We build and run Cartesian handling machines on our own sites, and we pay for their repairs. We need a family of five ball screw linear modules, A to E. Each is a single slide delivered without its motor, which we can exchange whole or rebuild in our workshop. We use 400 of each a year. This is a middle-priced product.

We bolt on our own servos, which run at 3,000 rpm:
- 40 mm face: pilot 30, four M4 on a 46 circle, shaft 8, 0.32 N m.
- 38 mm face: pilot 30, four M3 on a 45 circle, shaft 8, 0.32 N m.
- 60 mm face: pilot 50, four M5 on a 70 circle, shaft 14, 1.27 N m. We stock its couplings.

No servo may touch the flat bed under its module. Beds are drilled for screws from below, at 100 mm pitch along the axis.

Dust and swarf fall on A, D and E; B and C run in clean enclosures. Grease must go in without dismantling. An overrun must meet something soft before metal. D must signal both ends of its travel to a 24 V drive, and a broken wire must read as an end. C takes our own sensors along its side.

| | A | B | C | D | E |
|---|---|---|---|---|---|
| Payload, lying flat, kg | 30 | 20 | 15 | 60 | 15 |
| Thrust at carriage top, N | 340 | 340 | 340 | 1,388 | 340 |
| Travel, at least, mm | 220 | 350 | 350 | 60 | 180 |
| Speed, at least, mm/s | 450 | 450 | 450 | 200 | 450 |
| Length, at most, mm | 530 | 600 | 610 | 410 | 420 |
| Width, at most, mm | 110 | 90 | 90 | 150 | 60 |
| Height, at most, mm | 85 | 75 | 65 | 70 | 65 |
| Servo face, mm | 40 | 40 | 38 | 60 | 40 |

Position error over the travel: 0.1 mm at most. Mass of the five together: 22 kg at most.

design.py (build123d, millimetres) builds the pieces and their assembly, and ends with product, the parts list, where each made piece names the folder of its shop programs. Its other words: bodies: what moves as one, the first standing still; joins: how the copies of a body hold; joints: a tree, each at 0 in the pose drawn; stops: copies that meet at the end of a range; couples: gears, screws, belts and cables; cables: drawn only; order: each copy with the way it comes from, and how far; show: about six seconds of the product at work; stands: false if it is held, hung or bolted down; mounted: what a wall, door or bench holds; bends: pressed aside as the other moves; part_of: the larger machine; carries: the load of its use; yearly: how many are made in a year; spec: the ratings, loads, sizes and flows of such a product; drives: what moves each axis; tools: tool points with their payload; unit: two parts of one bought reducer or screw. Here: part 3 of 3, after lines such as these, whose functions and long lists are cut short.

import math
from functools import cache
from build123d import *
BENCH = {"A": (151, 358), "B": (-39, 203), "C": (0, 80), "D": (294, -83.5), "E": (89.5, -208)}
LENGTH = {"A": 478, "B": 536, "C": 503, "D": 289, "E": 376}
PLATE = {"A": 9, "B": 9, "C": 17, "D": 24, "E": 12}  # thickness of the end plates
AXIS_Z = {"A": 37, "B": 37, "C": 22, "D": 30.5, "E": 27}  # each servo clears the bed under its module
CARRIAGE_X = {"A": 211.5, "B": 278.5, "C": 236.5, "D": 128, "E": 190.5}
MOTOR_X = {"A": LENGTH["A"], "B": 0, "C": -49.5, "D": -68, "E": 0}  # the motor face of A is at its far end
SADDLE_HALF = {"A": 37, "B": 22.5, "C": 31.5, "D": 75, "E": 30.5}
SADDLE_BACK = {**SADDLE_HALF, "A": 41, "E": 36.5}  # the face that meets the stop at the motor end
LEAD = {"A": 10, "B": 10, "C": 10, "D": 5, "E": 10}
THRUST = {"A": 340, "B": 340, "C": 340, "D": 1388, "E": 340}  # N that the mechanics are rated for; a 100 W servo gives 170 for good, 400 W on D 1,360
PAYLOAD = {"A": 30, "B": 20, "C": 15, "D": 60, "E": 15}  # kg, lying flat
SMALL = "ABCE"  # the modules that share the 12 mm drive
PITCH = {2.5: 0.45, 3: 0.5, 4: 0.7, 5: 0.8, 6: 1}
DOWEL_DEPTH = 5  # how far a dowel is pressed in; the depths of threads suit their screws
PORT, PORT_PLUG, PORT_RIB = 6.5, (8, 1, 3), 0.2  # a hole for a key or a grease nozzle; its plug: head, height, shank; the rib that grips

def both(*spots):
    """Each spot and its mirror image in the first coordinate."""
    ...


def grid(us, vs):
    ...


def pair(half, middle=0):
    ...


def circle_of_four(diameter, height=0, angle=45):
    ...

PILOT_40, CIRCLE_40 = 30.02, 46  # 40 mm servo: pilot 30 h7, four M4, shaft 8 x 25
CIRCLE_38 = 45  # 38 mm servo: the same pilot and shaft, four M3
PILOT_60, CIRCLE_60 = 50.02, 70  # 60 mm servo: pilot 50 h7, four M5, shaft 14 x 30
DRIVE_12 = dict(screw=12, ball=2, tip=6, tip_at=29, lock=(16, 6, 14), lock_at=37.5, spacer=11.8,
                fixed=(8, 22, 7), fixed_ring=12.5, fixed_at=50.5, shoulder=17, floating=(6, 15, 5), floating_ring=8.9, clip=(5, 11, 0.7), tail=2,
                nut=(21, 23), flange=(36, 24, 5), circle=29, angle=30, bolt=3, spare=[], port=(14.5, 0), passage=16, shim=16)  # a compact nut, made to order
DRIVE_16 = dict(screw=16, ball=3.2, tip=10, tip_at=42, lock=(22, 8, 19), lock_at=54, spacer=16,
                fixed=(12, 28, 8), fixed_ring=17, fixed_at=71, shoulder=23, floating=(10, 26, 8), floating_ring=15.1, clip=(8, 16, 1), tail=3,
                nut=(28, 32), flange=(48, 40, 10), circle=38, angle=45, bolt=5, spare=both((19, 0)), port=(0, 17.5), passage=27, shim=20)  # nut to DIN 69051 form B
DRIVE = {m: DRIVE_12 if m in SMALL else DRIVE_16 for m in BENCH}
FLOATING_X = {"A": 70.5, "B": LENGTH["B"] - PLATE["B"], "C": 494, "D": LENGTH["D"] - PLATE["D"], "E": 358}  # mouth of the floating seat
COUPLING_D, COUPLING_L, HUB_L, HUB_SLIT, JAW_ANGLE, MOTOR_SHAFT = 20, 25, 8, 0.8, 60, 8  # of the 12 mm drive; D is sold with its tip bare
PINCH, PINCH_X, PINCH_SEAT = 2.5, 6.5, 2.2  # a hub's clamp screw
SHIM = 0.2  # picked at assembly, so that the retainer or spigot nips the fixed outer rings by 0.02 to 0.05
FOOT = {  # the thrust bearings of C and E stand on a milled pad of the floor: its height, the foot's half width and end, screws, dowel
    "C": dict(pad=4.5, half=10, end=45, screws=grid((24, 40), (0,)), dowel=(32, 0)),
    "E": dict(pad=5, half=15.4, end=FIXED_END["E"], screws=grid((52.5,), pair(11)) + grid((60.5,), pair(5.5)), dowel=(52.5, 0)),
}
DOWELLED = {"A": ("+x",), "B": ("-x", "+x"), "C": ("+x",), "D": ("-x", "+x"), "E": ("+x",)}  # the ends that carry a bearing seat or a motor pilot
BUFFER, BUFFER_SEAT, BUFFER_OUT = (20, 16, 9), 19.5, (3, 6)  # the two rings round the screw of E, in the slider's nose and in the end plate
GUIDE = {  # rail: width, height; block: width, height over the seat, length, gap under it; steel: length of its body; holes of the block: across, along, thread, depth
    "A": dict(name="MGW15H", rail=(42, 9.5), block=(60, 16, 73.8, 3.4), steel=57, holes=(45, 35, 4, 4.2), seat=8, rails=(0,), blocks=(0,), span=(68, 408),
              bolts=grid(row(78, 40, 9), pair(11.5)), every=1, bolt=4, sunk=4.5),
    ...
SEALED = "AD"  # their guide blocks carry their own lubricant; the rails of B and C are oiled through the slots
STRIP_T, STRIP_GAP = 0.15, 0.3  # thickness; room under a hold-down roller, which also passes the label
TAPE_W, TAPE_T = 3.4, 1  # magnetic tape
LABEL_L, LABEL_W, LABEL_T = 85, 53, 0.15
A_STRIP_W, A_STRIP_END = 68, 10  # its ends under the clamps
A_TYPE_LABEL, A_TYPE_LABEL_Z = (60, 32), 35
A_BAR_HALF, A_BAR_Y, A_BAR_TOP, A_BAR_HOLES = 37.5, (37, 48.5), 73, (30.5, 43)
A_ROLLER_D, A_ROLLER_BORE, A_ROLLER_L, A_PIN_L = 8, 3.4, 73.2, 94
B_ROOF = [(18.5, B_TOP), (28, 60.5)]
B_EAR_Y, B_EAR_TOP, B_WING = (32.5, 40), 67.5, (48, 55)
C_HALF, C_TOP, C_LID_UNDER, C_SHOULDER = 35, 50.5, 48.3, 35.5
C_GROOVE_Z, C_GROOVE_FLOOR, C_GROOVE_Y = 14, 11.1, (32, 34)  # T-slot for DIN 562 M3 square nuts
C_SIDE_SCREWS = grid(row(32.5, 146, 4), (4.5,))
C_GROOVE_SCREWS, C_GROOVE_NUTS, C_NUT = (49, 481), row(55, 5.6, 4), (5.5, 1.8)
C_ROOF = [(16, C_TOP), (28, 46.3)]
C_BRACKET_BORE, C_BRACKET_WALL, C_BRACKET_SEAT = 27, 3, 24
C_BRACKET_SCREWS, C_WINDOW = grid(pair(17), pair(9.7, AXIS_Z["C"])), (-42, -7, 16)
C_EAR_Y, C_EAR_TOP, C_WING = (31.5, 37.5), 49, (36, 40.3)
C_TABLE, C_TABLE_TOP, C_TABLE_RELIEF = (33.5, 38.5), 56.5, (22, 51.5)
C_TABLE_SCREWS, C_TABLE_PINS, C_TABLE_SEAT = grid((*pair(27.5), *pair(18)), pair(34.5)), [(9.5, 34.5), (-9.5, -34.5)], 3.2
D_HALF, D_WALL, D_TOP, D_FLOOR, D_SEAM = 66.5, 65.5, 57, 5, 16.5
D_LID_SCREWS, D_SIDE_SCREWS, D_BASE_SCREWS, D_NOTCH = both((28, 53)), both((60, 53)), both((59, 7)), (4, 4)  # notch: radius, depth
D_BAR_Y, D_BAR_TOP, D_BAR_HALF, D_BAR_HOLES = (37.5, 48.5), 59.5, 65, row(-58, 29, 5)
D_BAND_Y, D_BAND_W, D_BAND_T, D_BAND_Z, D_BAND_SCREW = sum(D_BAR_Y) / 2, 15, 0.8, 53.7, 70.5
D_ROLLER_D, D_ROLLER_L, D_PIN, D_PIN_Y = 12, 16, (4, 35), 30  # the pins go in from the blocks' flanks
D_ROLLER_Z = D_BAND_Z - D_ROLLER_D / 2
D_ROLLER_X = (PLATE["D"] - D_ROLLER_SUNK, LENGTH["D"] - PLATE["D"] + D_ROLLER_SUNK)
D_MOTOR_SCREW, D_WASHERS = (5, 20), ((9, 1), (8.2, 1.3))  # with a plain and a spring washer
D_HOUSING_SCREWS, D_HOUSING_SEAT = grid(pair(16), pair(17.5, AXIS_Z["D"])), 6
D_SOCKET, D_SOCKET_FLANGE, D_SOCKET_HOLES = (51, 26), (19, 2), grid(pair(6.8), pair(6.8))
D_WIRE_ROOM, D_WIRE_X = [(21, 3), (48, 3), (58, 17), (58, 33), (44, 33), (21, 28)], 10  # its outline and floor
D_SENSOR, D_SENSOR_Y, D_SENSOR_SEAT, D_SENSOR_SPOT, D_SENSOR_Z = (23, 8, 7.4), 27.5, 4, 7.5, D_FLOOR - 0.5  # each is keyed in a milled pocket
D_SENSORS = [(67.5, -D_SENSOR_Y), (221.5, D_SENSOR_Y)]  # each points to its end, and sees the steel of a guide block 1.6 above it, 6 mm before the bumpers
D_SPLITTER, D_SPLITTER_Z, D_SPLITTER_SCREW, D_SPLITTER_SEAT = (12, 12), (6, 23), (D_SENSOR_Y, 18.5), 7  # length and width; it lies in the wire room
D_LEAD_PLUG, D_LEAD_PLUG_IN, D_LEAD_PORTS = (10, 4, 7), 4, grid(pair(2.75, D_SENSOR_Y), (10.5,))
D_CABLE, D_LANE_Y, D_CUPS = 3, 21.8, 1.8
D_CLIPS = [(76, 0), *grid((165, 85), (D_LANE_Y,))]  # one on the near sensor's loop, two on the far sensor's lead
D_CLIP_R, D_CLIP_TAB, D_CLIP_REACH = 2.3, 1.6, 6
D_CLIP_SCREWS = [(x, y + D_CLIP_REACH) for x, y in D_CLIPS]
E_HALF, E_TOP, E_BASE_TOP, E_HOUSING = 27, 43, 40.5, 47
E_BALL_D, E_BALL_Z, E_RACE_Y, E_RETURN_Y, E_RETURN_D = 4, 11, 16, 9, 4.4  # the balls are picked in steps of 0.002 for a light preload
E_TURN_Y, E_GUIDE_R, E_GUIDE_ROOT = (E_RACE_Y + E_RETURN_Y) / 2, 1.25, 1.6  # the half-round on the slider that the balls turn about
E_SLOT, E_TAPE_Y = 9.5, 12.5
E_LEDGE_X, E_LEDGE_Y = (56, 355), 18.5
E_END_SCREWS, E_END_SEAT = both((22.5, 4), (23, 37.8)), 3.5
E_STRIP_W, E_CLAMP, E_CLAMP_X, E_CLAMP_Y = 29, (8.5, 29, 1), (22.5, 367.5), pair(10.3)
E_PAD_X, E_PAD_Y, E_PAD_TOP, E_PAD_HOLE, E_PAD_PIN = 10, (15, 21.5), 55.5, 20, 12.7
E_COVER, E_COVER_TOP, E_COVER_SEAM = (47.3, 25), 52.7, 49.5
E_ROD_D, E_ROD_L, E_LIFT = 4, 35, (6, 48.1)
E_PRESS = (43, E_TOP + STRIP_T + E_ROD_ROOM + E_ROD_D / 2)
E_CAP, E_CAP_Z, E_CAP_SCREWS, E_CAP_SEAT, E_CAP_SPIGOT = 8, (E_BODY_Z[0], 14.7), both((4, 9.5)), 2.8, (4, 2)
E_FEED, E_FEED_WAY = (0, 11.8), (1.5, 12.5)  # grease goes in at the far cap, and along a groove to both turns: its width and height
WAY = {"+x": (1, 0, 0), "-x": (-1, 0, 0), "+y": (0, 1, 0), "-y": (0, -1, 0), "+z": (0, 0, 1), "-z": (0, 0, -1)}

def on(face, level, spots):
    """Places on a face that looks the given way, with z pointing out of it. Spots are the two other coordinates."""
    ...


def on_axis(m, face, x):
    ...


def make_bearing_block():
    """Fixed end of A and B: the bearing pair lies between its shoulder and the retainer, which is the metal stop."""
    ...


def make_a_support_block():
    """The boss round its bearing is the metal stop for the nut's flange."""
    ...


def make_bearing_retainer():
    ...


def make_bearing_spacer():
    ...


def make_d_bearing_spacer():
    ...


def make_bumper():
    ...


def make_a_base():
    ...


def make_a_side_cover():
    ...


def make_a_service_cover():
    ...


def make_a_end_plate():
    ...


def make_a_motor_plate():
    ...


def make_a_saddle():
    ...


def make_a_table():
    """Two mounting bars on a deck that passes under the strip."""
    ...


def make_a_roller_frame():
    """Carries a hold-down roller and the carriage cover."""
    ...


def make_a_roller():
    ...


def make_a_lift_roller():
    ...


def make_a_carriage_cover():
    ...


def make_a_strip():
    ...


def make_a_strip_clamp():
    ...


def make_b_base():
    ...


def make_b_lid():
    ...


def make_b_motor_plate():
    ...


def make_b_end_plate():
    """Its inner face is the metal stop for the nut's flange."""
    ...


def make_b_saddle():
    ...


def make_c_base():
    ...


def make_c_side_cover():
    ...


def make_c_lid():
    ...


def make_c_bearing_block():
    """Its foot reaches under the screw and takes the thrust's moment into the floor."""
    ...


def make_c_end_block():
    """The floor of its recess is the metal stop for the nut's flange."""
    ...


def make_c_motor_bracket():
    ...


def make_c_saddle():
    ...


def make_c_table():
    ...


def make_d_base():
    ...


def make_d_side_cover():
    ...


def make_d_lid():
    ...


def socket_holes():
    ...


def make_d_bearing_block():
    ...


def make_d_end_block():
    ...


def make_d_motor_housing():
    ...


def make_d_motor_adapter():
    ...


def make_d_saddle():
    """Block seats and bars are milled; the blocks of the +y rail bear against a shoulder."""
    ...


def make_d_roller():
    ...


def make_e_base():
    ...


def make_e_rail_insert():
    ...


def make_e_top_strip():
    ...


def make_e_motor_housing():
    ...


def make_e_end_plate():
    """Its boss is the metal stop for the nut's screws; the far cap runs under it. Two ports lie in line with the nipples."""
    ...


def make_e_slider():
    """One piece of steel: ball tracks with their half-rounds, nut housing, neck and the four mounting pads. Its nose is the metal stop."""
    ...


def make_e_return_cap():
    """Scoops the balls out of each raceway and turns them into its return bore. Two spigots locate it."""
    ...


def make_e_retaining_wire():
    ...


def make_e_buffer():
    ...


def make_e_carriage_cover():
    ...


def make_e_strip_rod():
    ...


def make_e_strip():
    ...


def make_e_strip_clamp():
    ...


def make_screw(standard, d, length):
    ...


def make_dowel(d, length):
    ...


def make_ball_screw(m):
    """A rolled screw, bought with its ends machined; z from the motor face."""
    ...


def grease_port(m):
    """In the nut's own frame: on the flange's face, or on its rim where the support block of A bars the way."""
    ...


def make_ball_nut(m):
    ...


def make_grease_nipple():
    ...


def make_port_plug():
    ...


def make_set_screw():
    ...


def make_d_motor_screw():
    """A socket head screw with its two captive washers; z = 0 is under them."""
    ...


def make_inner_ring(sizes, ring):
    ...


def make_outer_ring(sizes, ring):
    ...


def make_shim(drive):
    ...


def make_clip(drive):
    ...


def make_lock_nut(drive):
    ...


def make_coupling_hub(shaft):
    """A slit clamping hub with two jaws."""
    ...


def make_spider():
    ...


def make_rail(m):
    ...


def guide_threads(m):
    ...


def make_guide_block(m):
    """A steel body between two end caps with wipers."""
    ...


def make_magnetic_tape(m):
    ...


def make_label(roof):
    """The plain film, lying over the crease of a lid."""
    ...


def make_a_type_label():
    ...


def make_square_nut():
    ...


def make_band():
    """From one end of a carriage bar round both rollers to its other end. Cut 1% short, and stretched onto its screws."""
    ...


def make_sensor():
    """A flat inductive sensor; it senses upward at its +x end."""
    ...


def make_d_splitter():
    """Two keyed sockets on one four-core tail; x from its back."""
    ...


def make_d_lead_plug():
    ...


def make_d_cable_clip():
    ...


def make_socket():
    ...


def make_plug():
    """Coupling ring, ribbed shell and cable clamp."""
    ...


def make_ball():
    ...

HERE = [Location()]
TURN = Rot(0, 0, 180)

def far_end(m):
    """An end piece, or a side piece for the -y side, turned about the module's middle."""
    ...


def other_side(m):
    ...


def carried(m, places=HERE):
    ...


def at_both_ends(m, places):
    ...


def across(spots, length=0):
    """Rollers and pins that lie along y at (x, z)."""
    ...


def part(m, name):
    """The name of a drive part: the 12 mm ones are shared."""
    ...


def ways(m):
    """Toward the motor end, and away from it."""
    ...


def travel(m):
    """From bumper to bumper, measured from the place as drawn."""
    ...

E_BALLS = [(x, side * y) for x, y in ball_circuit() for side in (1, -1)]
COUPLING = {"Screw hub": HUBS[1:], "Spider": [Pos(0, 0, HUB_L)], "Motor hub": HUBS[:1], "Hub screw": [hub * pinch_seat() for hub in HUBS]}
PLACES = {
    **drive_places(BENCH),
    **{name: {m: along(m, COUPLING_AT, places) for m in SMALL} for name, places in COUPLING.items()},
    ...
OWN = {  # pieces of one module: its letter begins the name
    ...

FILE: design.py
    "C bracket screw": on("-x", MOTOR_X["C"] + C_BRACKET_SEAT, C_BRACKET_SCREWS),
    "C side screw": on("+y", C_HALF, C_SIDE_SCREWS) + on("-y", -C_HALF, C_SIDE_SCREWS),
    "C sensor nut": on("-y", C_NUT[1] - C_GROOVE_Y[1], grid(C_GROOVE_SCREWS, (C_GROOVE_Z,))),
    "C spare nut": on("-y", C_NUT[1] - C_GROOVE_Y[1], grid(C_GROOVE_NUTS, (C_GROOVE_FLOOR + C_NUT[0] / 2,))),
    "C sensor screw": on("-y", -C_GROOVE_Y[0] - 5, grid(C_GROOVE_SCREWS, (C_GROOVE_Z,))),
    "C table": carried("C"),
    "C table screw": carried("C", on("+z", C_TABLE_TOP - C_TABLE_SEAT, C_TABLE_SCREWS)),
    "C table dowel": carried("C", on("+z", C_EAR_TOP - DOWEL_DEPTH, C_TABLE_PINS)),
    "D bearing block": HERE,
    "D end block": [far_end("D")],
    "D end screw": at_both_ends("D", on("-x", D_NOTCH[1], D_BASE_SCREWS + D_SIDE_SCREWS + D_LID_SCREWS)),
    "D motor housing": HERE,
    "D housing screw": on("+x", PLATE["D"] - D_HOUSING_SEAT, D_HOUSING_SCREWS),
    "D motor adapter": HERE,
    # The four screws of D's adapter give way to longer ones when the motor goes on.
    "D motor screw": on("-x", MOTOR_X["D"], circle_of_four(CIRCLE_60, AXIS_Z["D"])),
    "D roller": [p for y in pair(D_BAND_Y) for p in on("+y", y, grid(D_ROLLER_X, (D_ROLLER_Z,)))],
    "D roller pin": on("-y", -D_PIN_Y, grid(D_ROLLER_X, (D_ROLLER_Z,))) + on("+y", D_PIN_Y, grid(D_ROLLER_X, (D_ROLLER_Z,))),
    "D band": [Pos(0, y, 0) for y in pair(D_BAND_Y)],
    "D band screw": carried("D", on("+z", D_BAND_Z + D_BAND_T, grid(pair(D_BAND_SCREW), pair(D_BAND_Y)))),
    "D limit sensor": [Pos(x, y, D_SENSOR_Z) * turn for (x, y), turn in zip(D_SENSORS, (TURN, Location()))],
    "D sensor screw": on("+z", D_SENSOR_Z + D_SENSOR_SEAT, D_SENSORS),
    "D cable clip": [Pos(x, y, D_FLOOR) for x, y in D_CLIPS],
    "D clip screw": on("+z", D_FLOOR + D_CLIP_TAB, D_CLIP_SCREWS),
    "D splitter": [Pos(D_WIRE_X, 0, 0)],
    "D splitter screw": on("+x", D_WIRE_X + D_SPLITTER_SEAT, [D_SPLITTER_SCREW]),
    "D lead plug": [Pos(D_WIRE_X + D_SPLITTER[0] - D_LEAD_PLUG_IN, y, z) for y, z in D_LEAD_PORTS],
    "D socket": on("-x", 0, [D_SOCKET]),
    "D plug": on("-x", 0, [D_SOCKET]),
    "D socket screw": on("-x", -D_SOCKET_FLANGE[1], socket_holes()),
    "E rail insert": HERE + [other_side("E")],
    "E top strip": HERE + [other_side("E")],
    "E top screw": on("+z", E_TOP, grid(E_LEDGE_X, pair(E_LEDGE_Y))),
    "E magnetic tape": [Pos(0, y, E_TOP) for y in (E_TAPE_Y, -E_TAPE_Y)],
    "E motor housing": HERE,
    "E housing screw": on("-z", 0, FOOT["E"]["screws"]),
    "E end plate": [far_end("E")],
    "E end screw": on("+x", LENGTH["E"] - E_END_SEAT, E_END_SCREWS),
    "E slider": carried("E"),
    "E return cap": carried("E", [turn * Pos(SADDLE_HALF["E"], 0, 0) for turn in (Location(), TURN)]),
    "E cap screw": carried("E", [turn * p for turn in (Location(), TURN) for p in on("+x", SADDLE_HALF["E"] + E_CAP - E_CAP_SEAT, E_CAP_SCREWS)]),
    "E cap plug": carried("E", on("-x", -SADDLE_HALF["E"] - E_CAP, [E_FEED])),
    "E retaining wire": carried("E", HERE + [TURN]),
    "E buffer": carried("E", on_axis("E", "+x", -SADDLE_BACK["E"] - BUFFER_OUT[0])) + on_axis("E", "-x", FLOATING_X["E"]),
    "E ball": carried("E", [Pos(x, y, E_BALL_Z) for x, y in E_BALLS]),
    "E strip rod": carried("E", across(both(E_LIFT, E_PRESS))),
    "E carriage cover": carried("E"),
    "E cover screw": carried("E", on("+z", E_COVER_TOP, grid((0,), pair(sum(E_PAD_Y) / 2)))),
    "E strip": HERE,
    "E strip clamp": [Pos(x, 0, E_TOP + STRIP_T) for x in E_CLAMP_X],
    "E clamp screw": on("+z", E_TOP + STRIP_T + E_CLAMP[2], grid(E_CLAMP_X, E_CLAMP_Y)),
}
PLACES.update({name: {name[0]: places} for name, places in OWN.items()})

SCREWS = {  # standard, thread, length
    "Hub screw": ("ISO4762", PINCH, 8), "Nut screw": ("ISO4762", 3, 10), "Block screw": ("ISO4762", 4, 12), "Retainer screw": ("ISO10642", 3, 8), "End screw": ("ISO4762", 4, 16), "Lid screw": ("ISO10642", 3, 8),
    "A rail screw": ("ISO4762", 4, 12), "A saddle screw": ("ISO4762", 4, 20), "A corner screw": ("ISO7380", 3, 16), "A side screw": ("ISO10642", 3, 10), "A table screw": ("ISO4762", 4, 12),
    "A frame screw": ("ISO4762", 3, 8), "A cover screw": ("ISO7380", 3, 8), "A clamp screw": ("ISO10642", 3, 10),
    "B rail screw": ("ISO4762", 4, 10), "B saddle screw": ("ISO4762", 3, 30),
    "C rail screw": ("ISO4762", 3, 8), "C saddle screw": ("ISO4762", 3, 16), "C end screw": ("ISO4762", 4, 20), "C bracket screw": ("ISO4762", 3, 35), "C side screw": ("ISO10642", 3, 8),
    "C sensor screw": ("ISO4762", 3, 5), "C table screw": ("ISO4762", 3, 10), "C foot screw": ("ISO10642", 4, 12),
    "D nut screw": ("ISO4762", 5, 20), "D rail screw": ("ISO4762", 3, 16), "D saddle screw": ("ISO4762", 4, 16), "D end screw": ("ISO4762", 4, 30), "D housing screw": ("ISO4762", 4, 25),
    "D splitter screw": ("ISO4762", 3, 12), "D band screw": ("ISO7045", 4, 6), "D sensor screw": ("ISO4762", 3, 8), "D clip screw": ("ISO7045", 3, 6), "D socket screw": ("ISO7045", 2.5, 8),
    "E top screw": ("ISO10642", 3, 6), "E housing screw": ("ISO10642", 4, 12), "E end screw": ("ISO4762", 3, 16), "E cap screw": ("ISO4762", 2.5, 12), "E cover screw": ("ISO7045", 3, 5),
    "E clamp screw": ("ISO7045", 3, 6),
}
DOWELS = {"Block dowel": (4, 10), "A table dowel": (4, 10), "A roller pin": (3, A_PIN_L), "C table dowel": (3, 10), "C bracket dowel": (3, 10), "End dowel": (3, 10), "D roller pin": D_PIN}


def copies(name, shape=None):
    """A piece at each of its places on the bench."""
    shape = shape or (make_screw(*SCREWS[name]) if name in SCREWS else make_dowel(*DOWELS[name]))
    return [Pos(*BENCH[m], 0) * place * shape for m, places in PLACES[name].items() for place in places]


if __name__ == "__main__":
    assembly = Compound(children=[
        *copies("A base", make_a_base()),  # A base
        *copies("A ball screw", make_ball_screw("A")),  # A ball screw
        *copies("A ball nut", make_ball_nut("A")),  # A ball nut
        *copies("A rail", make_rail("A")),  # A rail
        *copies("A guide block", make_guide_block("A")),  # A guide block
        *copies("A saddle", make_a_saddle()),  # A saddle
        *copies("A side cover", make_a_side_cover()),  # A side cover
        *copies("A service cover", make_a_service_cover()),  # A service cover
        *copies("A support block", make_a_support_block()),  # A support block
        *copies("A end plate", make_a_end_plate()),  # A end plate
        *copies("A type label", make_a_type_label()),  # A type label
        *copies("A motor plate", make_a_motor_plate()),  # A motor plate
        *copies("A magnetic tape", make_magnetic_tape("A")),  # A magnetic tape
        *copies("A table", make_a_table()),  # A table
        *copies("A roller", make_a_roller()),  # A roller
        *copies("A lift roller", make_a_lift_roller()),  # A lift roller
        *copies("A roller frame", make_a_roller_frame()),  # A roller frame
        *copies("A carriage cover", make_a_carriage_cover()),  # A carriage cover
        *copies("A strip", make_a_strip()),  # A strip
        *copies("A strip clamp", make_a_strip_clamp()),  # A strip clamp
        *copies("A rail screw"),  # A rail screw
        *copies("A saddle screw"),  # A saddle screw
        *copies("A corner screw"),  # A corner screw
        *copies("A side screw"),  # A side screw
        *copies("A table screw"),  # A table screw
        *copies("A table dowel"),  # A table dowel
        *copies("A roller pin"),  # A roller pin
        *copies("A frame screw"),  # A frame screw
        *copies("A cover screw"),  # A cover screw
        *copies("A clamp screw"),  # A clamp screw
        *copies("B base", make_b_base()),  # B base
        *copies("B ball screw", make_ball_screw("B")),  # B ball screw
        *copies("B ball nut", make_ball_nut("B")),  # B ball nut
        *copies("B rail", make_rail("B")),  # B rail
        *copies("B guide block", make_guide_block("B")),  # B guide block
        *copies("B saddle", make_b_saddle()),  # B saddle
        *copies("B lid", make_b_lid()),  # B lid
        *copies("B label", make_label(B_ROOF)),  # B label
        *copies("B motor plate", make_b_motor_plate()),  # B motor plate
        *copies("B end plate", make_b_end_plate()),  # B end plate
        *copies("B rail screw"),  # B rail screw
        *copies("B saddle screw"),  # B saddle screw
        *copies("C base", make_c_base()),  # C base
        *copies("C ball screw", make_ball_screw("C")),  # C ball screw
        *copies("C ball nut", make_ball_nut("C")),  # C ball nut
        *copies("C rail", make_rail("C")),  # C rail
        *copies("C guide block", make_guide_block("C")),  # C guide block
        *copies("C saddle", make_c_saddle()),  # C saddle
        *copies("C side cover", make_c_side_cover()),  # C side cover
        *copies("C lid", make_c_lid()),  # C lid
        *copies("C label", make_label(C_ROOF)),  # C label
        *copies("C bearing block", make_c_bearing_block()),  # C bearing block
        *copies("C end block", make_c_end_block()),  # C end block
        *copies("C motor bracket", make_c_motor_bracket()),  # C motor bracket
        *copies("C sensor nut", make_square_nut()),  # C sensor nut
        *copies("C spare nut", make_square_nut()),  # C spare nut
        *copies("C table", make_c_table()),  # C table
        *copies("C rail screw"),  # C rail screw
        *copies("C saddle screw"),  # C saddle screw
        *copies("C end screw"),  # C end screw
        *copies("C foot screw"),  # C foot screw
        *copies("C bracket dowel"),  # C bracket dowel
        *copies("C bracket screw"),  # C bracket screw
        *copies("C side screw"),  # C side screw
        *copies("C sensor screw"),  # C sensor screw
        *copies("C table screw"),  # C table screw
        *copies("C table dowel"),  # C table dowel
        *copies("D base", make_d_base()),  # D base
        *copies("D lock nut", make_lock_nut(DRIVE_16)),  # D lock nut
        *copies("D bearing spacer", make_d_bearing_spacer()),  # D bearing spacer
        *copies("D shim", make_shim(DRIVE_16)),  # D shim
        *copies("D fixed inner ring", make_inner_ring(DRIVE_16["fixed"], DRIVE_16["fixed_ring"])),  # D fixed inner ring
        *copies("D fixed outer ring", make_outer_ring(DRIVE_16["fixed"], DRIVE_16["fixed_ring"])),  # D fixed outer ring
        *copies("D floating inner ring", make_inner_ring(DRIVE_16["floating"], DRIVE_16["floating_ring"])),  # D floating inner ring
        *copies("D floating outer ring", make_outer_ring(DRIVE_16["floating"], DRIVE_16["floating_ring"])),  # D floating outer ring
        *copies("D clip", make_clip(DRIVE_16)),  # D clip
        *copies("D ball screw", make_ball_screw("D")),  # D ball screw
        *copies("D ball nut", make_ball_nut("D")),  # D ball nut
        *copies("D rail", make_rail("D")),  # D rail
        *copies("D guide block", make_guide_block("D")),  # D guide block
        *copies("D saddle", make_d_saddle()),  # D saddle
        *copies("D side cover", make_d_side_cover()),  # D side cover
        *copies("D lid", make_d_lid()),  # D lid
        *copies("D bearing block", make_d_bearing_block()),  # D bearing block
        *copies("D end block", make_d_end_block()),  # D end block
        *copies("D motor housing", make_d_motor_housing()),  # D motor housing
        *copies("D motor adapter", make_d_motor_adapter()),  # D motor adapter
        *copies("D roller", make_d_roller()),  # D roller
        *copies("D band", make_band()),  # D band
        *copies("D limit sensor", make_sensor()),  # D limit sensor
        *copies("D cable clip", make_d_cable_clip()),  # D cable clip
        *copies("D splitter", make_d_splitter()),  # D splitter
        *copies("D lead plug", make_d_lead_plug()),  # D lead plug
        *copies("D socket", make_socket()),  # D socket
        *copies("D plug", make_plug()),  # D plug
        *copies("D nut screw"),  # D nut screw
        *copies("D rail screw"),  # D rail screw
        *copies("D saddle screw"),  # D saddle screw
        *copies("D end screw"),  # D end screw
        *copies("D housing screw"),  # D housing screw
        *copies("D motor screw", make_d_motor_screw()),  # D motor screw
        *copies("D roller pin"),  # D roller pin
        *copies("D band screw"),  # D band screw
        *copies("D sensor screw"),  # D sensor screw
        *copies("D clip screw"),  # D clip screw
        *copies("D splitter screw"),  # D splitter screw
        *copies("D socket screw"),  # D socket screw
        *copies("E base", make_e_base()),  # E base
        *copies("E ball screw", make_ball_screw("E")),  # E ball screw
        *copies("E ball nut", make_ball_nut("E")),  # E ball nut
        *copies("E rail insert", make_e_rail_insert()),  # E rail insert
        *copies("E top strip", make_e_top_strip()),  # E top strip
        *copies("E magnetic tape", make_magnetic_tape("E")),  # E magnetic tape
        *copies("E motor housing", make_e_motor_housing()),  # E motor housing
        *copies("E end plate", make_e_end_plate()),  # E end plate
        *copies("E slider", make_e_slider()),  # E slider
        *copies("E return cap", make_e_return_cap()),  # E return cap
        *copies("E cap plug", make_set_screw()),  # E cap plug
        *copies("E retaining wire", make_e_retaining_wire()),  # E retaining wire
        *copies("E buffer", make_e_buffer()),  # E buffer
        *copies("E ball", make_ball()),  # E ball
        *copies("E strip rod", make_e_strip_rod()),  # E strip rod
        *copies("E carriage cover", make_e_carriage_cover()),  # E carriage cover
        *copies("E strip", make_e_strip()),  # E strip
        *copies("E strip clamp", make_e_strip_clamp()),  # E strip clamp
        *copies("E top screw"),  # E top screw
        *copies("E housing screw"),  # E housing screw
        *copies("E end screw"),  # E end screw
        *copies("E cap screw"),  # E cap screw
        *copies("E cover screw"),  # E cover screw
        *copies("E clamp screw"),  # E clamp screw
        *copies("Lock nut", make_lock_nut(DRIVE_12)),  # Lock nut
        *copies("Bearing spacer", make_bearing_spacer()),  # Bearing spacer
        *copies("Shim", make_shim(DRIVE_12)),  # Shim
        *copies("Fixed inner ring", make_inner_ring(DRIVE_12["fixed"], DRIVE_12["fixed_ring"])),  # Fixed inner ring
        *copies("Fixed outer ring", make_outer_ring(DRIVE_12["fixed"], DRIVE_12["fixed_ring"])),  # Fixed outer ring
        *copies("Floating inner ring", make_inner_ring(DRIVE_12["floating"], DRIVE_12["floating_ring"])),  # Floating inner ring
        *copies("Floating outer ring", make_outer_ring(DRIVE_12["floating"], DRIVE_12["floating_ring"])),  # Floating outer ring
        *copies("Clip", make_clip(DRIVE_12)),  # Clip
        *copies("Screw hub", make_coupling_hub(DRIVE_12["tip"])),  # Screw hub
        *copies("Spider", make_spider()),  # Spider
        *copies("Motor hub", make_coupling_hub(MOTOR_SHAFT)),  # Motor hub
        *copies("Bumper", make_bumper()),  # Bumper
        *copies("Grease nipple", make_grease_nipple()),  # Grease nipple
        *copies("Port plug", make_port_plug()),  # Port plug
        *copies("Bearing block", make_bearing_block()),  # Bearing block
        *copies("Bearing retainer", make_bearing_retainer()),  # Bearing retainer
        *copies("Flat label", make_label([(0, 0), (1, 0)])),  # Flat label
        *copies("Nut screw"),  # Nut screw
        *copies("Hub screw"),  # Hub screw
        *copies("Block screw"),  # Block screw
        *copies("Block dowel"),  # Block dowel
        *copies("End dowel"),  # End dowel
        *copies("Retainer screw"),  # Retainer screw
        *copies("End screw"),  # End screw
        *copies("Lid screw"),  # Lid screw
    ])


# ================================================================ the product
def named(name, m=None):
    """The copies of a piece, or those of them in one module."""
    owners = [k for k, places in PLACES[name].items() for _ in places]
    return [f"{name}-{n}" for n, k in enumerate(owners, 1) if m in (None, k)]


def drive_part(m, name):
    return named(part(m, name), m)


def spot(m, x, y=0, z=0):
    return [BENCH[m][0] + x, BENCH[m][1] + y, z]


def made(names, material, finish):
    return {name: {"folder": name.lower().replace(" ", "_"), "material": material, "finish": finish} for name in names}


def thread(male, d, pitch, start, end):
    return {"male": male, "d": d, "pitch": pitch, "from": start, "to": end}


def bought_drive(m):
    d = DRIVE[m]
    journal = d["fixed"][0]
    fixed = {"bought": f"angular contact ball bearing {'708' if m in SMALL else '7001'} {' x '.join(map(str, d['fixed']))}, 30 degrees, of a matched DF pair with light preload", "material": "bearing steel 100Cr6"}
    floating = {"bought": f"BEARING {'696' if m in SMALL else '6000'}"}
    return {part(m, name): entry for name, entry in {
        "lock nut": {"bought": f"bearing lock nut M{journal} x 1 with two set screws", "material": "steel C45", "finish": "blackened steel" if m in SMALL else "brass",
                     "threads": [thread(False, journal, 1, [0, 0, 0], [0, 0, d["lock"][1]])]},
        "fixed inner ring": fixed, "fixed outer ring": fixed, "floating inner ring": floating, "floating outer ring": floating,
        "shim": {"bought": f"shim ring DIN 988 {d['shim']} x {d['fixed'][1]} x {SHIM}", "material": "spring steel", "finish": "steel"},
        "clip": {"bought": f"DIN6799 {d['clip'][0]}"},
    }.items()}


def bought_screw(m):
    d = DRIVE[m]
    unit = {"bought": f"rolled ball screw {d['screw']} x {LEAD[m]} C7 with flange nut, ends machined for module {m}", "material": "bearing steel 100Cr6", "finish": "steel"}
    port = [[round(v, 2) for v in (grease_port(m)[0] * Pos(0, 0, -depth)).position] for depth in (0, 4.5)]
    return {f"{m} ball screw": {**unit, "threads": [thread(True, d["fixed"][0], 1, [0, 0, d["lock_at"] - 0.5], [0, 0, d["lock_at"] + d["lock"][1] + 2])]},
            f"{m} ball nut": {**unit, "threads": [thread(False, 3, PITCH[3], *port)]}}


def bought_guide(m):
    g = GUIDE[m]
    top, (_, _, size, depth) = g["block"][1], g["holes"]
    unit = {"bought": f"linear guide {g['name']}, rail {g['span'][1] - g['span'][0]} long" + ", blocks with built-in lubricant" * (m in SEALED), "material": "bearing steel 100Cr6", "finish": "steel"}
    return {f"{m} rail": unit, f"{m} guide block": {**unit, "threads": [thread(False, size, PITCH[size], [x, y, top], [x, y, top - depth]) for x, y in guide_threads(m)]}}


BLACK_SCREWS = ("B rail screw", "A rail screw", "C rail screw", "D rail screw", "D end screw", "D housing screw", "C end screw", "C bracket screw", "End screw", "Block screw")  # class 12.9; M4 is tightened to 3 N m
JAW_COUPLING = f"jaw coupling {COUPLING_D} x {COUPLING_L}, clamping hubs {DRIVE_12['tip']} and {MOTOR_SHAFT}"
PINCH_THREAD = thread(False, PINCH, PITCH[PINCH], *[[PINCH_X, -y, HUB_L / 2] for y in (HUB_SLIT / 2, math.sqrt(COUPLING_D**2 / 4 - PINCH_X**2))])
SQUARE_NUT = {"bought": "square nut DIN 562 M3", "material": "stainless steel 304", "finish": "stainless steel", "threads": [thread(False, 3, PITCH[3], [0, 0, 0], [0, 0, C_NUT[1]])]}
PIECES = {
    **made([f"{m} base" for m in BENCH] + ["A side cover", "A service cover", "B lid", "C side cover", "C lid", "D side cover", "D lid", "D saddle", "E top strip"], "aluminium 6063-T6", "aluminium"),
    **made(["Bearing block", "A support block", "A end plate", "A motor plate", "A saddle", "A table", "B motor plate", "B end plate", "B saddle", "C bearing block", "C end block",
            "C motor bracket", "C saddle", "C table", "E motor housing", "E end plate"], "aluminium 6061-T6", "aluminium"),
    **made(["D bearing block", "D end block", "D motor housing", "D motor adapter"], "aluminium 6061-T6", "black anodised"),
    **made(["E carriage cover"], "aluminium 6061-T6", "polished aluminium"),
    **made(["A strip clamp"], "aluminium 5052-H32", "aluminium"),
    **made(["A carriage cover", "E strip clamp"], "stainless steel 304", "polished stainless steel"),
    **made(["Bearing retainer"], "mild steel S235", "blackened steel"),
    **made(["Bearing spacer", "D bearing spacer"], "steel C45", "blackened steel"),
    **made(["E slider"], "case-hardening steel 16MnCr5", "nickel"),
    **made(["E rail insert"], "bearing steel 100Cr6", "steel"),
    **made(["A roller frame", "E return cap", "E strip rod"], "acetal (POM)", "black plastic"),
    **made(["A roller", "A lift roller", "D roller"], "acetal (POM)", "white plastic"),
    **made(["Bumper", "E buffer"], "TPU", "#c9a227 plastic"),
    **made(["E retaining wire"], "stainless steel 304", "stainless steel"),
    **bought_drive("B"), **bought_drive("D"),
    **{name: entry for m in BENCH for name, entry in bought_screw(m).items()},
    **{name: entry for m in GUIDE for name, entry in bought_guide(m).items()},
    **{name: {"bought": f"{standard} M{d}x{length}", "finish": "blackened steel" if name in BLACK_SCREWS else "stainless steel"} for name, (standard, d, length) in SCREWS.items()},
    **{name: {"bought": f"ISO2338 {d}x{length}"} for name, (d, length) in DOWELS.items()},
    "D roller pin": {"bought": f"ISO2338 {D_PIN[0]}x{D_PIN[1]}", "finish": "blackened steel"},
    "D motor screw": {"bought": f"socket head screw M{D_MOTOR_SCREW[0]} x {D_MOTOR_SCREW[1]} with captive spring and plain washer", "material": "bolt steel 23MnB4", "finish": "blackened steel",
                      "threads": [thread(True, D_MOTOR_SCREW[0], PITCH[D_MOTOR_SCREW[0]], [0, 0, 0], [0, 0, sum(t for _, t in D_WASHERS) - D_MOTOR_SCREW[1]])]},
    "E cap plug": {"bought": "ISO4026 M3x4", "finish": "stainless steel"},
    "Port plug": {"bought": f"ribbed push-in blanking plug for a {PORT} hole", "material": "TPE", "finish": "black plastic"},
    "A roller pin": {"bought": f"ground shaft 3 h6 x {A_PIN_L}", "material": "stainless steel 420", "finish": "stainless steel"},
    **{name: {"bought": f"self-adhesive caution label {LABEL_L} x {LABEL_W}", "material": "PVC", "finish": "#f5d800 plastic", "flexible": True} for name in ("Flat label", "B label", "C label")},
    **{f"{m} magnetic tape": {"bought": f"self-adhesive magnetic tape {TAPE_W} x {TAPE_T}, for module {m}", "material": "rubber", "finish": "black rubber"} for m in "AE"},
    **{name: {"bought": JAW_COUPLING, "material": "aluminium 6061-T6", "finish": "black anodised", "threads": [PINCH_THREAD]} for name in ("Motor hub", "Screw hub")},
    "Spider": {"bought": JAW_COUPLING, "material": "TPU", "finish": "#c0281e plastic"},
    "A type label": {"bought": f"self-adhesive type label {A_TYPE_LABEL[0]} x {A_TYPE_LABEL[1]}", "material": "PET", "finish": "#d8d8d8 plastic", "flexible": True},
    **{f"{m} strip": {"bought": f"flat sealing strip, hard magnetic stainless {STRIP_T} x {width}, deburred, cut and punched for module {m}",
                      "material": "stainless spring steel 301", "finish": "stainless steel", "flexible": True} for m, width in (("A", A_STRIP_W), ("E", E_STRIP_W))},
    "Grease nipple": {"bought": "flush grease nipple M3", "material": "brass C360", "finish": "brass", "threads": [thread(True, 3, PITCH[3], [0, 0, 0], [0, 0, -3.5])]},
    "C sensor nut": SQUARE_NUT,
    "C spare nut": SQUARE_NUT,
    "D band": {"bought": f"polyurethane flat belt {D_BAND_W} x {D_BAND_T}, cut to length", "material": "TPU", "finish": "#202826 plastic", "flexible": True},
    "D cable clip": {"bought": f"P-clip for {D_CABLE} mm cable", "material": "PA6", "finish": "white plastic"},
    "D limit sensor": {"bought": "inductive proximity sensor GX-F8B, range 2.5, 24 V 15 mA, NPN 100 mA, normally closed", "material": "PBT-GF30", "finish": "dark grey plastic"},
    "D splitter": {"bought": "miniature two-way sensor splitter, keyed 3-pin sockets, 4-core tail, 30 V 1 A", "material": "PA6", "finish": "black plastic"},
    "D lead plug": {"bought": "keyed 3-pin cable plug for the splitter, 30 V 1 A", "material": "PA6", "finish": "white plastic"},
    "D socket": {"bought": "circular flange socket GX12, 4 pins, 125 V 5 A", "material": "brass C360", "finish": "brass", "threads": [thread(True, 12, 1, [0, 0, 6], [0, 0, 11])]},
    "D plug": {"bought": "circular cable plug GX12, 4 pins, 125 V 5 A", "material": "brass C360", "finish": "nickel", "threads": [thread(False, 12, 1, [0, 0, 6.5], [0, 0, 11])]},
    "E ball": {"bought": f"BALL {E_BALL_D}"},  # grade 10, in gauge lots
}

RIDES = {
    "A": ["A table", "A table screw", "A table dowel", "A roller", "A lift roller", "A roller pin", "A roller frame", "A frame screw", "A carriage cover", "A cover screw"],
    "B": [], "C": ["C table", "C table screw", "C table dowel"], "D": ["D band screw"],
    "E": ["E slider", "E return cap", "E cap screw", "E cap plug", "E retaining wire", "E ball", "E strip rod", "E carriage cover", "E cover screw"],  # the balls circulate and the rollers and rods turn as they ride
}
A_COVERS = ["A service cover-1", "A side cover-1"]
IDLERS = [f"D idler {k}" for k in (1, 2, 3, 4)]
TABLE = {"A": ("A table-1", A_BAR_TOP), "B": ("B saddle-1", B_EAR_TOP), "C": ("C table-1", C_TABLE_TOP), "D": ("D saddle-1", D_BAR_TOP), "E": ("E slider-1", E_PAD_TOP)}


def carriage(m):
    guided = [f"{m} {name}" for name in ("saddle", "saddle screw", "guide block")] if m in GUIDE else []
    return [c for name in (*guided, *RIDES[m], f"{m} ball nut", part(m, "nut screw"), "Grease nipple") for c in named(name, m)] + named("E buffer", m)[:1]


def spindle(m):
    turning = [*COUPLING, *[part(m, name) for name in ("lock nut", "bearing spacer", "fixed inner ring", "floating inner ring", "clip")]]
    return [f"{m} ball screw-1", *[c for name in turning for c in named(name, m)]]


def housings(m):
    """What holds the fixed bearings, and what holds the floating one."""
    return {"A": [named("Bearing block", "A")[0], "A support block-1"], "B": [named("Bearing block", "B")[0], "B end plate-1"],
            "E": ["E motor housing-1", "E end plate-1"]}.get(m, [f"{m} bearing block-1", f"{m} end block-1"])

def bumpers(m):
    """Those in the fixed housing, and those in the floating one."""
    return ([], ["E buffer-2"]) if m == "E" else (named("Bumper", m)[:2], named("Bumper", m)[2:])


def drive_joins(m):
    screw = f"{m} ball screw-1"
    return [*[[hub, screw, "clamp"] for hub in named("Screw hub", m)], [drive_part(m, "floating inner ring")[0], screw, "press"],
            *[[bumper, host, "press"] for pegs, host in zip(bumpers(m), housings(m)) for bumper in pegs],
            *[[dowel, f"{m} base-1", "press"] for name in ("Block dowel", "End dowel") for dowel in named(name, m)]]


def stops(m):
    met = [["E buffer-1", *named("Bearing retainer", m)], ["E ball nut-1", "E buffer-2"]] if m == "E" else [[f"{m} saddle-1", pegs[0]] for pegs in bumpers(m)]
    return [{"joint": f"{m} slide", "at": at, "between": pieces} for at, pieces in zip(travel(m), met[:: -1 if m == "A" else 1])]


def put(names, way, distance=60):
    return {"put": names if isinstance(names, list) else [names] if "-" in names or "@" in names else named(names), "from": WAY[way], "travel": distance}


def each(names, way, distance=60):
    return [put([name], way, distance) for name in names]


def group(name, steps, way, distance):
    return [{"group": name, "steps": steps}, put([f"@{name}"], way, distance)]


def spindle_steps(m):
    """The screw, with its floating bearing, goes into the saddle from the nut's side."""
    _, away = ways(m)
    steps = [{"put": [f"{m} ball screw-1", f"{m} ball nut-1"]}, put(named("Grease nipple", m)[:1], "+y" if m == "A" else away, 15),
             put(drive_part(m, "floating inner ring") + drive_part(m, "floating outer ring"), away, 15), put(drive_part(m, "clip"), "+y" if m == "A" else "-y", 20)]
    return group(f"{m} spindle", steps, away, LENGTH[m])


def guide_steps(m):
    rails, blocks = named(f"{m} rail"), named(f"{m} guide block")
    each_rail = len(blocks) // len(rails)
    return [{"put": [f"{m} base-1"]}, put(rails, "+z"), put(f"{m} rail screw", "+z"),
            *[put(blocks[k::each_rail], "+x", LENGTH[m]) for k in range(each_rail)],
            *group(f"{m} saddle", [{"put": [f"{m} saddle-1"]}, *spindle_steps(m)], "+z", 80), put(f"{m} saddle screw", "+z")]


def fixed_bearings(m, way):
    rings = list(zip(drive_part(m, "fixed inner ring"), drive_part(m, "fixed outer ring")))
    stack = [drive_part(m, "shim"), *map(list, rings)]
    return [put(layer, way, 30) for layer in (stack[::-1] if way == ways(m)[0] else stack)]


def housing_steps(m, retained):
    """The fixed end is built on the bench and slid over the journal."""
    motor, away = ways(m)
    steps = [{"put": housings(m)[:1]}, *each(bumpers(m)[0], away, 20), *fixed_bearings(m, away if retained else motor)]
    return steps + ([put(named("Bearing retainer", m), away, 20), put(named("Retainer screw", m), away, 20)] if retained else [])


def far_end_steps(m):
    return [{"put": housings(m)[1:]}, put(bumpers(m)[1], ways(m)[0], 20)]


def lock_steps(m):
    """With the fixed end dowelled and locked, and the far end still open, the nut is centred and screwed to the saddle."""
    motor, away = ways(m)
    return [put(drive_part(m, "bearing spacer"), motor, 80), put(drive_part(m, "lock nut"), motor, 80), put(drive_part(m, "nut screw"), away, 25)]


def dowel_step(m, face):
    k = 2 * DOWELLED[m].index(face)
    return put(named("End dowel", m)[k : k + 2], face, 20)


def coupling_steps(m):
    """The coupling comes with its clamp screws in; the one on the screw's hub is tightened from above."""
    side, top = named("Hub screw", m)
    steps = [{"put": [c for name in ("Screw hub", "Spider", "Motor hub") for c in named(name, m)]}, put([side], "+y" if m == "A" else "-y", 20), put([top], "+z", 20)]
    return group(f"{m} coupling", steps, ways(m)[0], 80)


def from_both(names, faces, distance=40):
    half = len(names) // 2
    return [put(names[:half], faces[0], distance), put(names[half:], faces[1], distance)]


def roller_steps(rollers, pins, way):
    return [put(rollers, way, 30), put(pins, "-y", 100)]


def clamp_steps(m, end):
    """The second clamp goes on after the carriage cover, with the strip lying in its wave free of tension."""
    return [put([named(f"{m} strip clamp")[end]], "+z", 20), put(named(f"{m} clamp screw")[2 * end : 2 * end + 2], "+z", 20)]


def order_a():
    rollers, pins, frames = named("A roller"), named("A roller pin"), named("A roller frame")
    dowels, screws = named("Block dowel", "A"), named("Block screw", "A")
    covers = [group(f"A side {k + 1}", [{"put": [cover]}, put([tape], "+z", 10)], way, 40) for k, (cover, tape, way) in enumerate(zip(A_COVERS, named("A magnetic tape"), ("+y", "-y")))]
    hold_downs = [group(f"A hold-down {k + 1}", [{"put": [frames[k]]}, *roller_steps([rollers[k]], [pins[2 + k]], "+z")], "+z", 30) for k in range(2)]
    return [*guide_steps("A"), *group("A fixed end", housing_steps("A", True), "+x", 90), put(dowels[:1], "-z", 20), put(screws[:2], "-z", 30), *lock_steps("A"),
            *group("A floating end", far_end_steps("A"), "-x", 80), put(dowels[1:], "-z", 20), put(screws[2:], "-z", 30), *coupling_steps("A"),
            *covers[0], *covers[1], *from_both(named("A side screw"), ("+y", "-y")), put("A end plate", "-x"), dowel_step("A", "+x"), put("A motor plate", "+x"),
            *from_both(named("End screw", "A"), ("-x", "+x")), *from_both(named("A corner screw"), ("-x", "+x")), put(named("Port plug", "A"), "+y", 20),
            put("A table dowel", "+z", 20), *group("A table", [{"put": ["A table-1"]}, *roller_steps(named("A lift roller"), pins[:2], "+z")], "+z", 30), put("A table screw", "+z", 30),
            put("A strip", "+z", 30), *clamp_steps("A", 0), *hold_downs[0], *hold_downs[1], put("A frame screw", "+z", 20),
            put("A carriage cover", "+z", 30), *from_both(named("A cover screw"), ("+y", "-y"), 20), *clamp_steps("A", 1), put(named("Flat label", "A"), "+z", 20), put("A type label", "-x", 20)]


def order_b():
    return [*guide_steps("B"), *group("B fixed end", housing_steps("B", True), "-x", 90), put(named("Block dowel", "B"), "-z", 20), put(named("Block screw", "B"), "-z", 30),
            *lock_steps("B"), *coupling_steps("B"), dowel_step("B", "-x"), put("B motor plate", "-x"), dowel_step("B", "+x"), *group("B floating end", far_end_steps("B"), "+x", 40),
            *from_both(named("End screw", "B"), ("-x", "+x")), put("B lid", "+z", 30), put(named("Lid screw", "B"), "+z", 20), put("B label", "+z", 20)]


def order_c():
    (first, last), screws = named("C sensor nut"), named("C end screw")
    sensor_side = [{"put": ["C side cover-2"]}, *each([first, *named("C spare nut"), last], "+x", LENGTH["C"]), put("C sensor screw", "-y", 20)]
    return [*guide_steps("C"), *group("C fixed end", housing_steps("C", False), "-x", 80), put(named("Block dowel", "C"), "-z", 20), put("C foot screw", "-z", 20), put(screws[:2], "-x", 40),
            put("C bracket dowel", "-x", 20), put("C motor bracket", "-x"), put("C bracket screw", "-x", 70), *lock_steps("C"), *coupling_steps("C"),
            dowel_step("C", "+x"), *group("C floating end", far_end_steps("C"), "+x", 40), put(screws[2:], "+x", 40),
            put("C side cover-1", "+y", 30), *group("C sensor side", sensor_side, "-y", 30), *from_both(named("C side screw"), ("+y", "-y")),
            put("C lid", "+z", 30), put(named("Lid screw", "C"), "+z", 20), put("C table dowel", "+z", 20), put("C table", "+z", 20), put("C table screw", "+z", 20), put("C label", "+z", 20)]


def order_d():
    """The splitter's tail is soldered to the socket while the bearing block lies on the bench; the sensors plug in once it is on the base."""
    rollers, pins, screws = named("D roller"), named("D roller pin"), named("D end screw")

    def rollers_in(end, way):
        return [put(rollers[end::2], way, 20), put([pins[end]], "-y", 40), put([pins[end + 2]], "+y", 40)]

    fixed_end = [*housing_steps("D", False), put("D motor housing", "-x", 20), put("D housing screw", "+x", 40), put("D socket", "-x", 30), put("D socket screw", "-x", 20),
                 put("D splitter", "+x", 20), put("D splitter screw", "+x", 20), *rollers_in(0, "+x")]
    base, *guides = guide_steps("D")
    return [base, put("D limit sensor", "+z"), put("D sensor screw", "+z"), put("D cable clip", "+z"), put("D clip screw", "+z"), *guides,
            dowel_step("D", "-x"), *group("D fixed end", fixed_end, "-x", 80), put(screws[:2], "-x"), *lock_steps("D"), {"put": named("D lead plug"), "path": [[6, 0, 0], [0, 0, 12], [0, 50, 0]]},
            put("D side cover", "+z"), dowel_step("D", "+x"), *group("D floating end", [*far_end_steps("D"), *rollers_in(1, "-x")], "+x", 40), put(screws[2:4], "-x"), put(screws[6:10], "+x"),
            put("D lid", "+z", 30), put(screws[4:6], "-x", 32), put(screws[10:], "+x"), {"put": named("D band"), "in_place": "threaded"}, put("D band screw", "+z", 20),
            put("D motor adapter", "-x", 20), put("D motor screw", "-x", 30), put("D plug", "-x", 20), put(named("Port plug", "D"), "+x", 20), put(named("Flat label", "D"), "+z", 20)]


def ball_steps():
    """The return bores and turns are filled and the caps closed; then each row goes in from its flank, and its wire over it."""
    half, caps, balls = SADDLE_HALF["E"], named("E return cap"), list(zip(named("E ball"), E_BALLS))
    far, near = ([ball for ball, (x, _) in balls if end * x > half][::-end] for end in (1, -1))
    returning = [ball for ball, (x, y) in balls if abs(x) <= half and abs(y) < E_TURN_Y]
    steps = [*[put(returning[k : k + 2], "+x", 80) for k in range(0, len(returning), 2)], *group("E far cap", [{"put": caps[:1]}, *each(far, "-x", 15)], "+x", 20),
             *group("E near cap", [{"put": caps[1:]}, *each(near, "+x", 15)], "-x", 20), *from_both(named("E cap screw"), ("+x", "-x"), 20)]
    for wire, side, flank in zip(named("E retaining wire"), (1, -1), ("+y", "-y")):
        first, *middle, last = [ball for ball, (x, y) in balls if abs(x) <= half and side * y > E_TURN_Y]
        steps += [*[{"put": [ball], "path": [[end * E_BALL_D, 0, 0], [0, side * 10, 0]]} for ball, end in ((first, 1), (last, -1))], *[put(middle[k::2], flank, 10) for k in (0, 1)], put([wire], flank, 10)]
    return steps


def order_e():
    rods, plugs = named("E strip rod"), named("Port plug", "E")
    slider = [{"put": ["E slider-1"]}, *ball_steps(), put(named("Grease nipple", "E")[1:], "+x", 15), put("E cap plug", "-x", 15), put("E buffer-1", "-x", 15), *spindle_steps("E")]
    ledges = [group(f"E top {k + 1}", [{"put": [ledge]}, put([tape], "+z", 10)], way, 30) for k, (ledge, tape, way) in enumerate(zip(named("E top strip"), named("E magnetic tape"), ("+y", "-y")))]
    inserts = [{"put": [insert], "path": [[0, -side * 8, 0], [0, 0, 60]]} for insert, side in zip(named("E rail insert"), (1, -1))]
    return [{"put": ["E base-1"]}, *inserts, *group("E slider", slider, "+x", LENGTH["E"]),
            *group("E fixed end", housing_steps("E", True), "-x", 60), put(named("Block dowel", "E"), "-z", 20), put("E housing screw", "-z", 20), *lock_steps("E"), *coupling_steps("E"),
            dowel_step("E", "+x"), *group("E floating end", far_end_steps("E"), "+x", 40), put("E end screw", "+x", 30), *ledges[0], *ledges[1], put("E top screw", "+z", 20),
            put(rods[:2], "+z", 20), put("E strip", "+z", 30), *clamp_steps("E", 0), put(rods[2:], "+z", 20),
            put("E carriage cover", "+z", 30), put("E cover screw", "+z", 20), *clamp_steps("E", 1), put(plugs[:2], "+x", 20), put(plugs[2:], "+y", 20)]


def cable(d, colour, points):
    return {"d": d, "finish": f"{colour} rubber", "through": [["frame", spot("D", *p), list(way)] for p, way in points]}


def sensor_lead(k):
    """Three cores in one sheath, from a limit sensor along the floor to its plug. The near one turns back in a loop, which is its slack."""
    (x, y), out, z = D_SENSORS[k], WAY["-x" if k else "+x"], D_FLOOR + D_CLIP_R
    x += out[0] * D_SENSOR[0] / 2
    plug = (D_WIRE_X + D_SPLITTER[0] - D_LEAD_PLUG_IN + D_LEAD_PLUG[0], *D_LEAD_PORTS[k])
    if k:
        lane = [((u, v, z), WAY["-x"]) for u, v in ((x - 25, D_LANE_Y), *D_CLIPS[1:])]
    else:
        u, v = D_CLIPS[0]
        lane = [((x + (v - y) / 2, (v + y) / 2, z), WAY["+y"]), ((x, v, z), WAY["-x"]), ((2 * u - x, v, z), WAY["-x"]), (((u + plug[0]) / 2, (v + plug[1]) / 2, z), (-0.6, 0.8, 0))]
    return cable(D_CABLE, "dark grey", [((x, y, D_SENSOR_Z + D_SENSOR[2] / 2), out), *lane, (plug, WAY["-x"])])


def splitter_tail():
    """Four cores across the wire room to the socket's solder cups."""
    side, cups = D_SENSOR_Y + D_SPLITTER[1] / 2, grid(pair(D_CUPS, D_SOCKET[0]), pair(D_CUPS, D_SOCKET[1]))
    return [cable(1, colour, [((17 + 2 * (k // 2), side, z - 8), WAY["+y"]), ((17 + 2 * (k // 2), y - 4, z - 2), (0, 0.8, 0.6)), ((12, y, z), WAY["-x"])])
            for k, (colour, (y, z)) in enumerate(zip(("brown", "blue", "black", "white"), cups))]


def move(fractions, seconds):
    slides = {f"{m} slide": 0 if f is None else round(travel(m)[0] + 2 + f * (travel(m)[1] - travel(m)[0] - 4)) for m, f in zip(BENCH, fractions)}
    return {"move": {**slides, **dict.fromkeys(IDLERS, round(math.degrees(2 * slides["D slide"] / D_ROLLER_D)))}, "seconds": seconds}


product = {
    "name": "Ball screw linear modules, five bare axes without motors",
    "yearly": 400,
    "pieces": PIECES,
    "bodies": {"frame": [], **{f"{m} carriage": carriage(m) for m in BENCH}, **{f"{m} spindle": spindle(m) for m in BENCH},
               **{idler: [roller] for idler, roller in zip(IDLERS, named("D roller"))}},
    "joins": [
        *[join for m in BENCH for join in drive_joins(m)],
        *[[dowel, "C bearing block-1", "press"] for dowel in named("C bracket dowel")],
        *[[pin, block, "press"] for pin, block in zip(named("D roller pin"), 2 * housings("D"))],
        *[[plug, host, "press"] for plug, host in zip(named("Port plug"), (*2 * ["A service cover-1"], "D end block-1", *2 * ["E end plate-1"], "E motor housing-1"))],
        *[[plug, "D splitter-1", "press"] for plug in named("D lead plug")],
        *[[wire, cap, "press"] for wire in named("E retaining wire") for cap in named("E return cap")],
        ["E buffer-1", "E slider-1", "press"],
        *[[dowel, f"{m} saddle-1", "press"] for m in "AC" for dowel in named(f"{m} table dowel")],
        *[[pin, "A table-1", "press"] for pin in named("A roller pin")[:2]],  # the hold-down pins are shut in by the carriage cover
        *[[tape, host, "glue"] for m, covers in (("A", A_COVERS), ("E", named("E top strip"))) for tape, host in zip(named(f"{m} magnetic tape"), covers)],
        *[[insert, "E base-1", "glue"] for insert in named("E rail insert")],
        *[[nut, "C side cover-2", "rests"] for nut in named("C spare nut")],  # they lie in the T-slot, free to slide between the two screwed nuts
        *[[label, host, "glue"] for label, host in (("Flat label-1", "A strip-1"), ("A type label-1", "A end plate-1"), ("Flat label-2", "D lid-1"), ("B label-1", "B lid-1"), ("C label-1", "C lid-1"))],
    ],
    "joints": [
        *[{"name": f"{m} slide", "type": "slide", "on": "frame", "moves": f"{m} carriage", "at": spot(m, CARRIAGE_X[m], 0, AXIS_Z[m]), "axis": [1, 0, 0], "range": travel(m)} for m in BENCH],
        *[{"name": f"{m} screw", "type": "hinge", "on": "frame", "moves": f"{m} spindle", "at": spot(m, CARRIAGE_X[m], 0, AXIS_Z[m]), "axis": [1, 0, 0]} for m in BENCH],
        *[{"name": idler, "type": "hinge", "on": "frame", "moves": idler, "at": spot("D", x, y, D_ROLLER_Z), "axis": [0, 1, 0]}
          for idler, (y, x) in zip(IDLERS, grid(pair(D_BAND_Y), D_ROLLER_X))],
    ],
    "stops": [stop for m in BENCH for stop in stops(m)],
    "couples": [{"follows": f"{m} screw", "drive": f"{m} slide", "ratio": -360 / LEAD[m], "between": [f"{m} ball screw-1", f"{m} ball nut-1"], "unit": True} for m in BENCH],
    "bends": [
        *[[sheet, c] for sheet in ("A strip-1", "Flat label-1") for c in ("A table-1", "A saddle-1", "A carriage cover-1", *[c for name in ("A roller", "A lift roller", "A roller pin", "A roller frame", "A table screw", "A table dowel") for c in named(name)])],
        *[["E strip-1", c] for c in ("E slider-1", "E carriage cover-1", *named("E strip rod"))],
        *[[band, c] for band in named("D band") for c in ("D saddle-1", *named("D band screw"))],
    ],
    # The buyer's servo, with its brake, encoder and stop circuit, bolts to each motor face and is no part of a module.
    # Supply: 24 V DC, 30 mA, fused in the buyer's drive, to pins 1 (+24 V, brown) and 2 (0 V, blue) of the socket of D.
    # The splitter shares it out to both sensors. Pin 3 (black) is the near limit's output and pin 4 (white) the far one's. Each opens at its limit, or if a wire breaks.
    "cables": [sensor_lead(0), sensor_lead(1), *splitter_tail()],
    "order": [step for m, steps in zip(BENCH, (order_a(), order_b(), order_c(), order_d(), order_e())) for step in group(f"module {m}", steps, "+z", 100)],
    "show": [move((1, 0, 1, 0, 1), 1.5), move((0, 1, 0, 1, 0), 2.5), move([None] * len(BENCH), 2)],
    "tools": [{"on": copy, "at": spot(m, CARRIAGE_X[m], 0, top), "payload_kg": PAYLOAD[m]} for m, (copy, top) in TABLE.items()],
    "carries": [{"on": [copy], "newtons": round(9.81 * PAYLOAD[m])} for m, (copy, _) in TABLE.items()],
    "drives": [],  # bare axes, sold without motors
    "part_of": "Cartesian handling machine",
    "stands": False,
    "mounted": [f"{m} base-1" for m in BENCH],
    "spec": {
        "grams": 17500,
        "volts": 24,
        "mates": [[copy, f"PCD {circle}"] for copy, circle in (("A motor plate-1", CIRCLE_40), ("B motor plate-1", CIRCLE_40), ("C motor bracket-1", CIRCLE_38),
                                                               ("D motor adapter-1", CIRCLE_60), ("E motor housing-1", CIRCLE_40))],
        "loads": [{"on": copy, "newtons": THRUST[m], "way": [1, 0, 0]} for m, (copy, _) in TABLE.items()],
    },
}
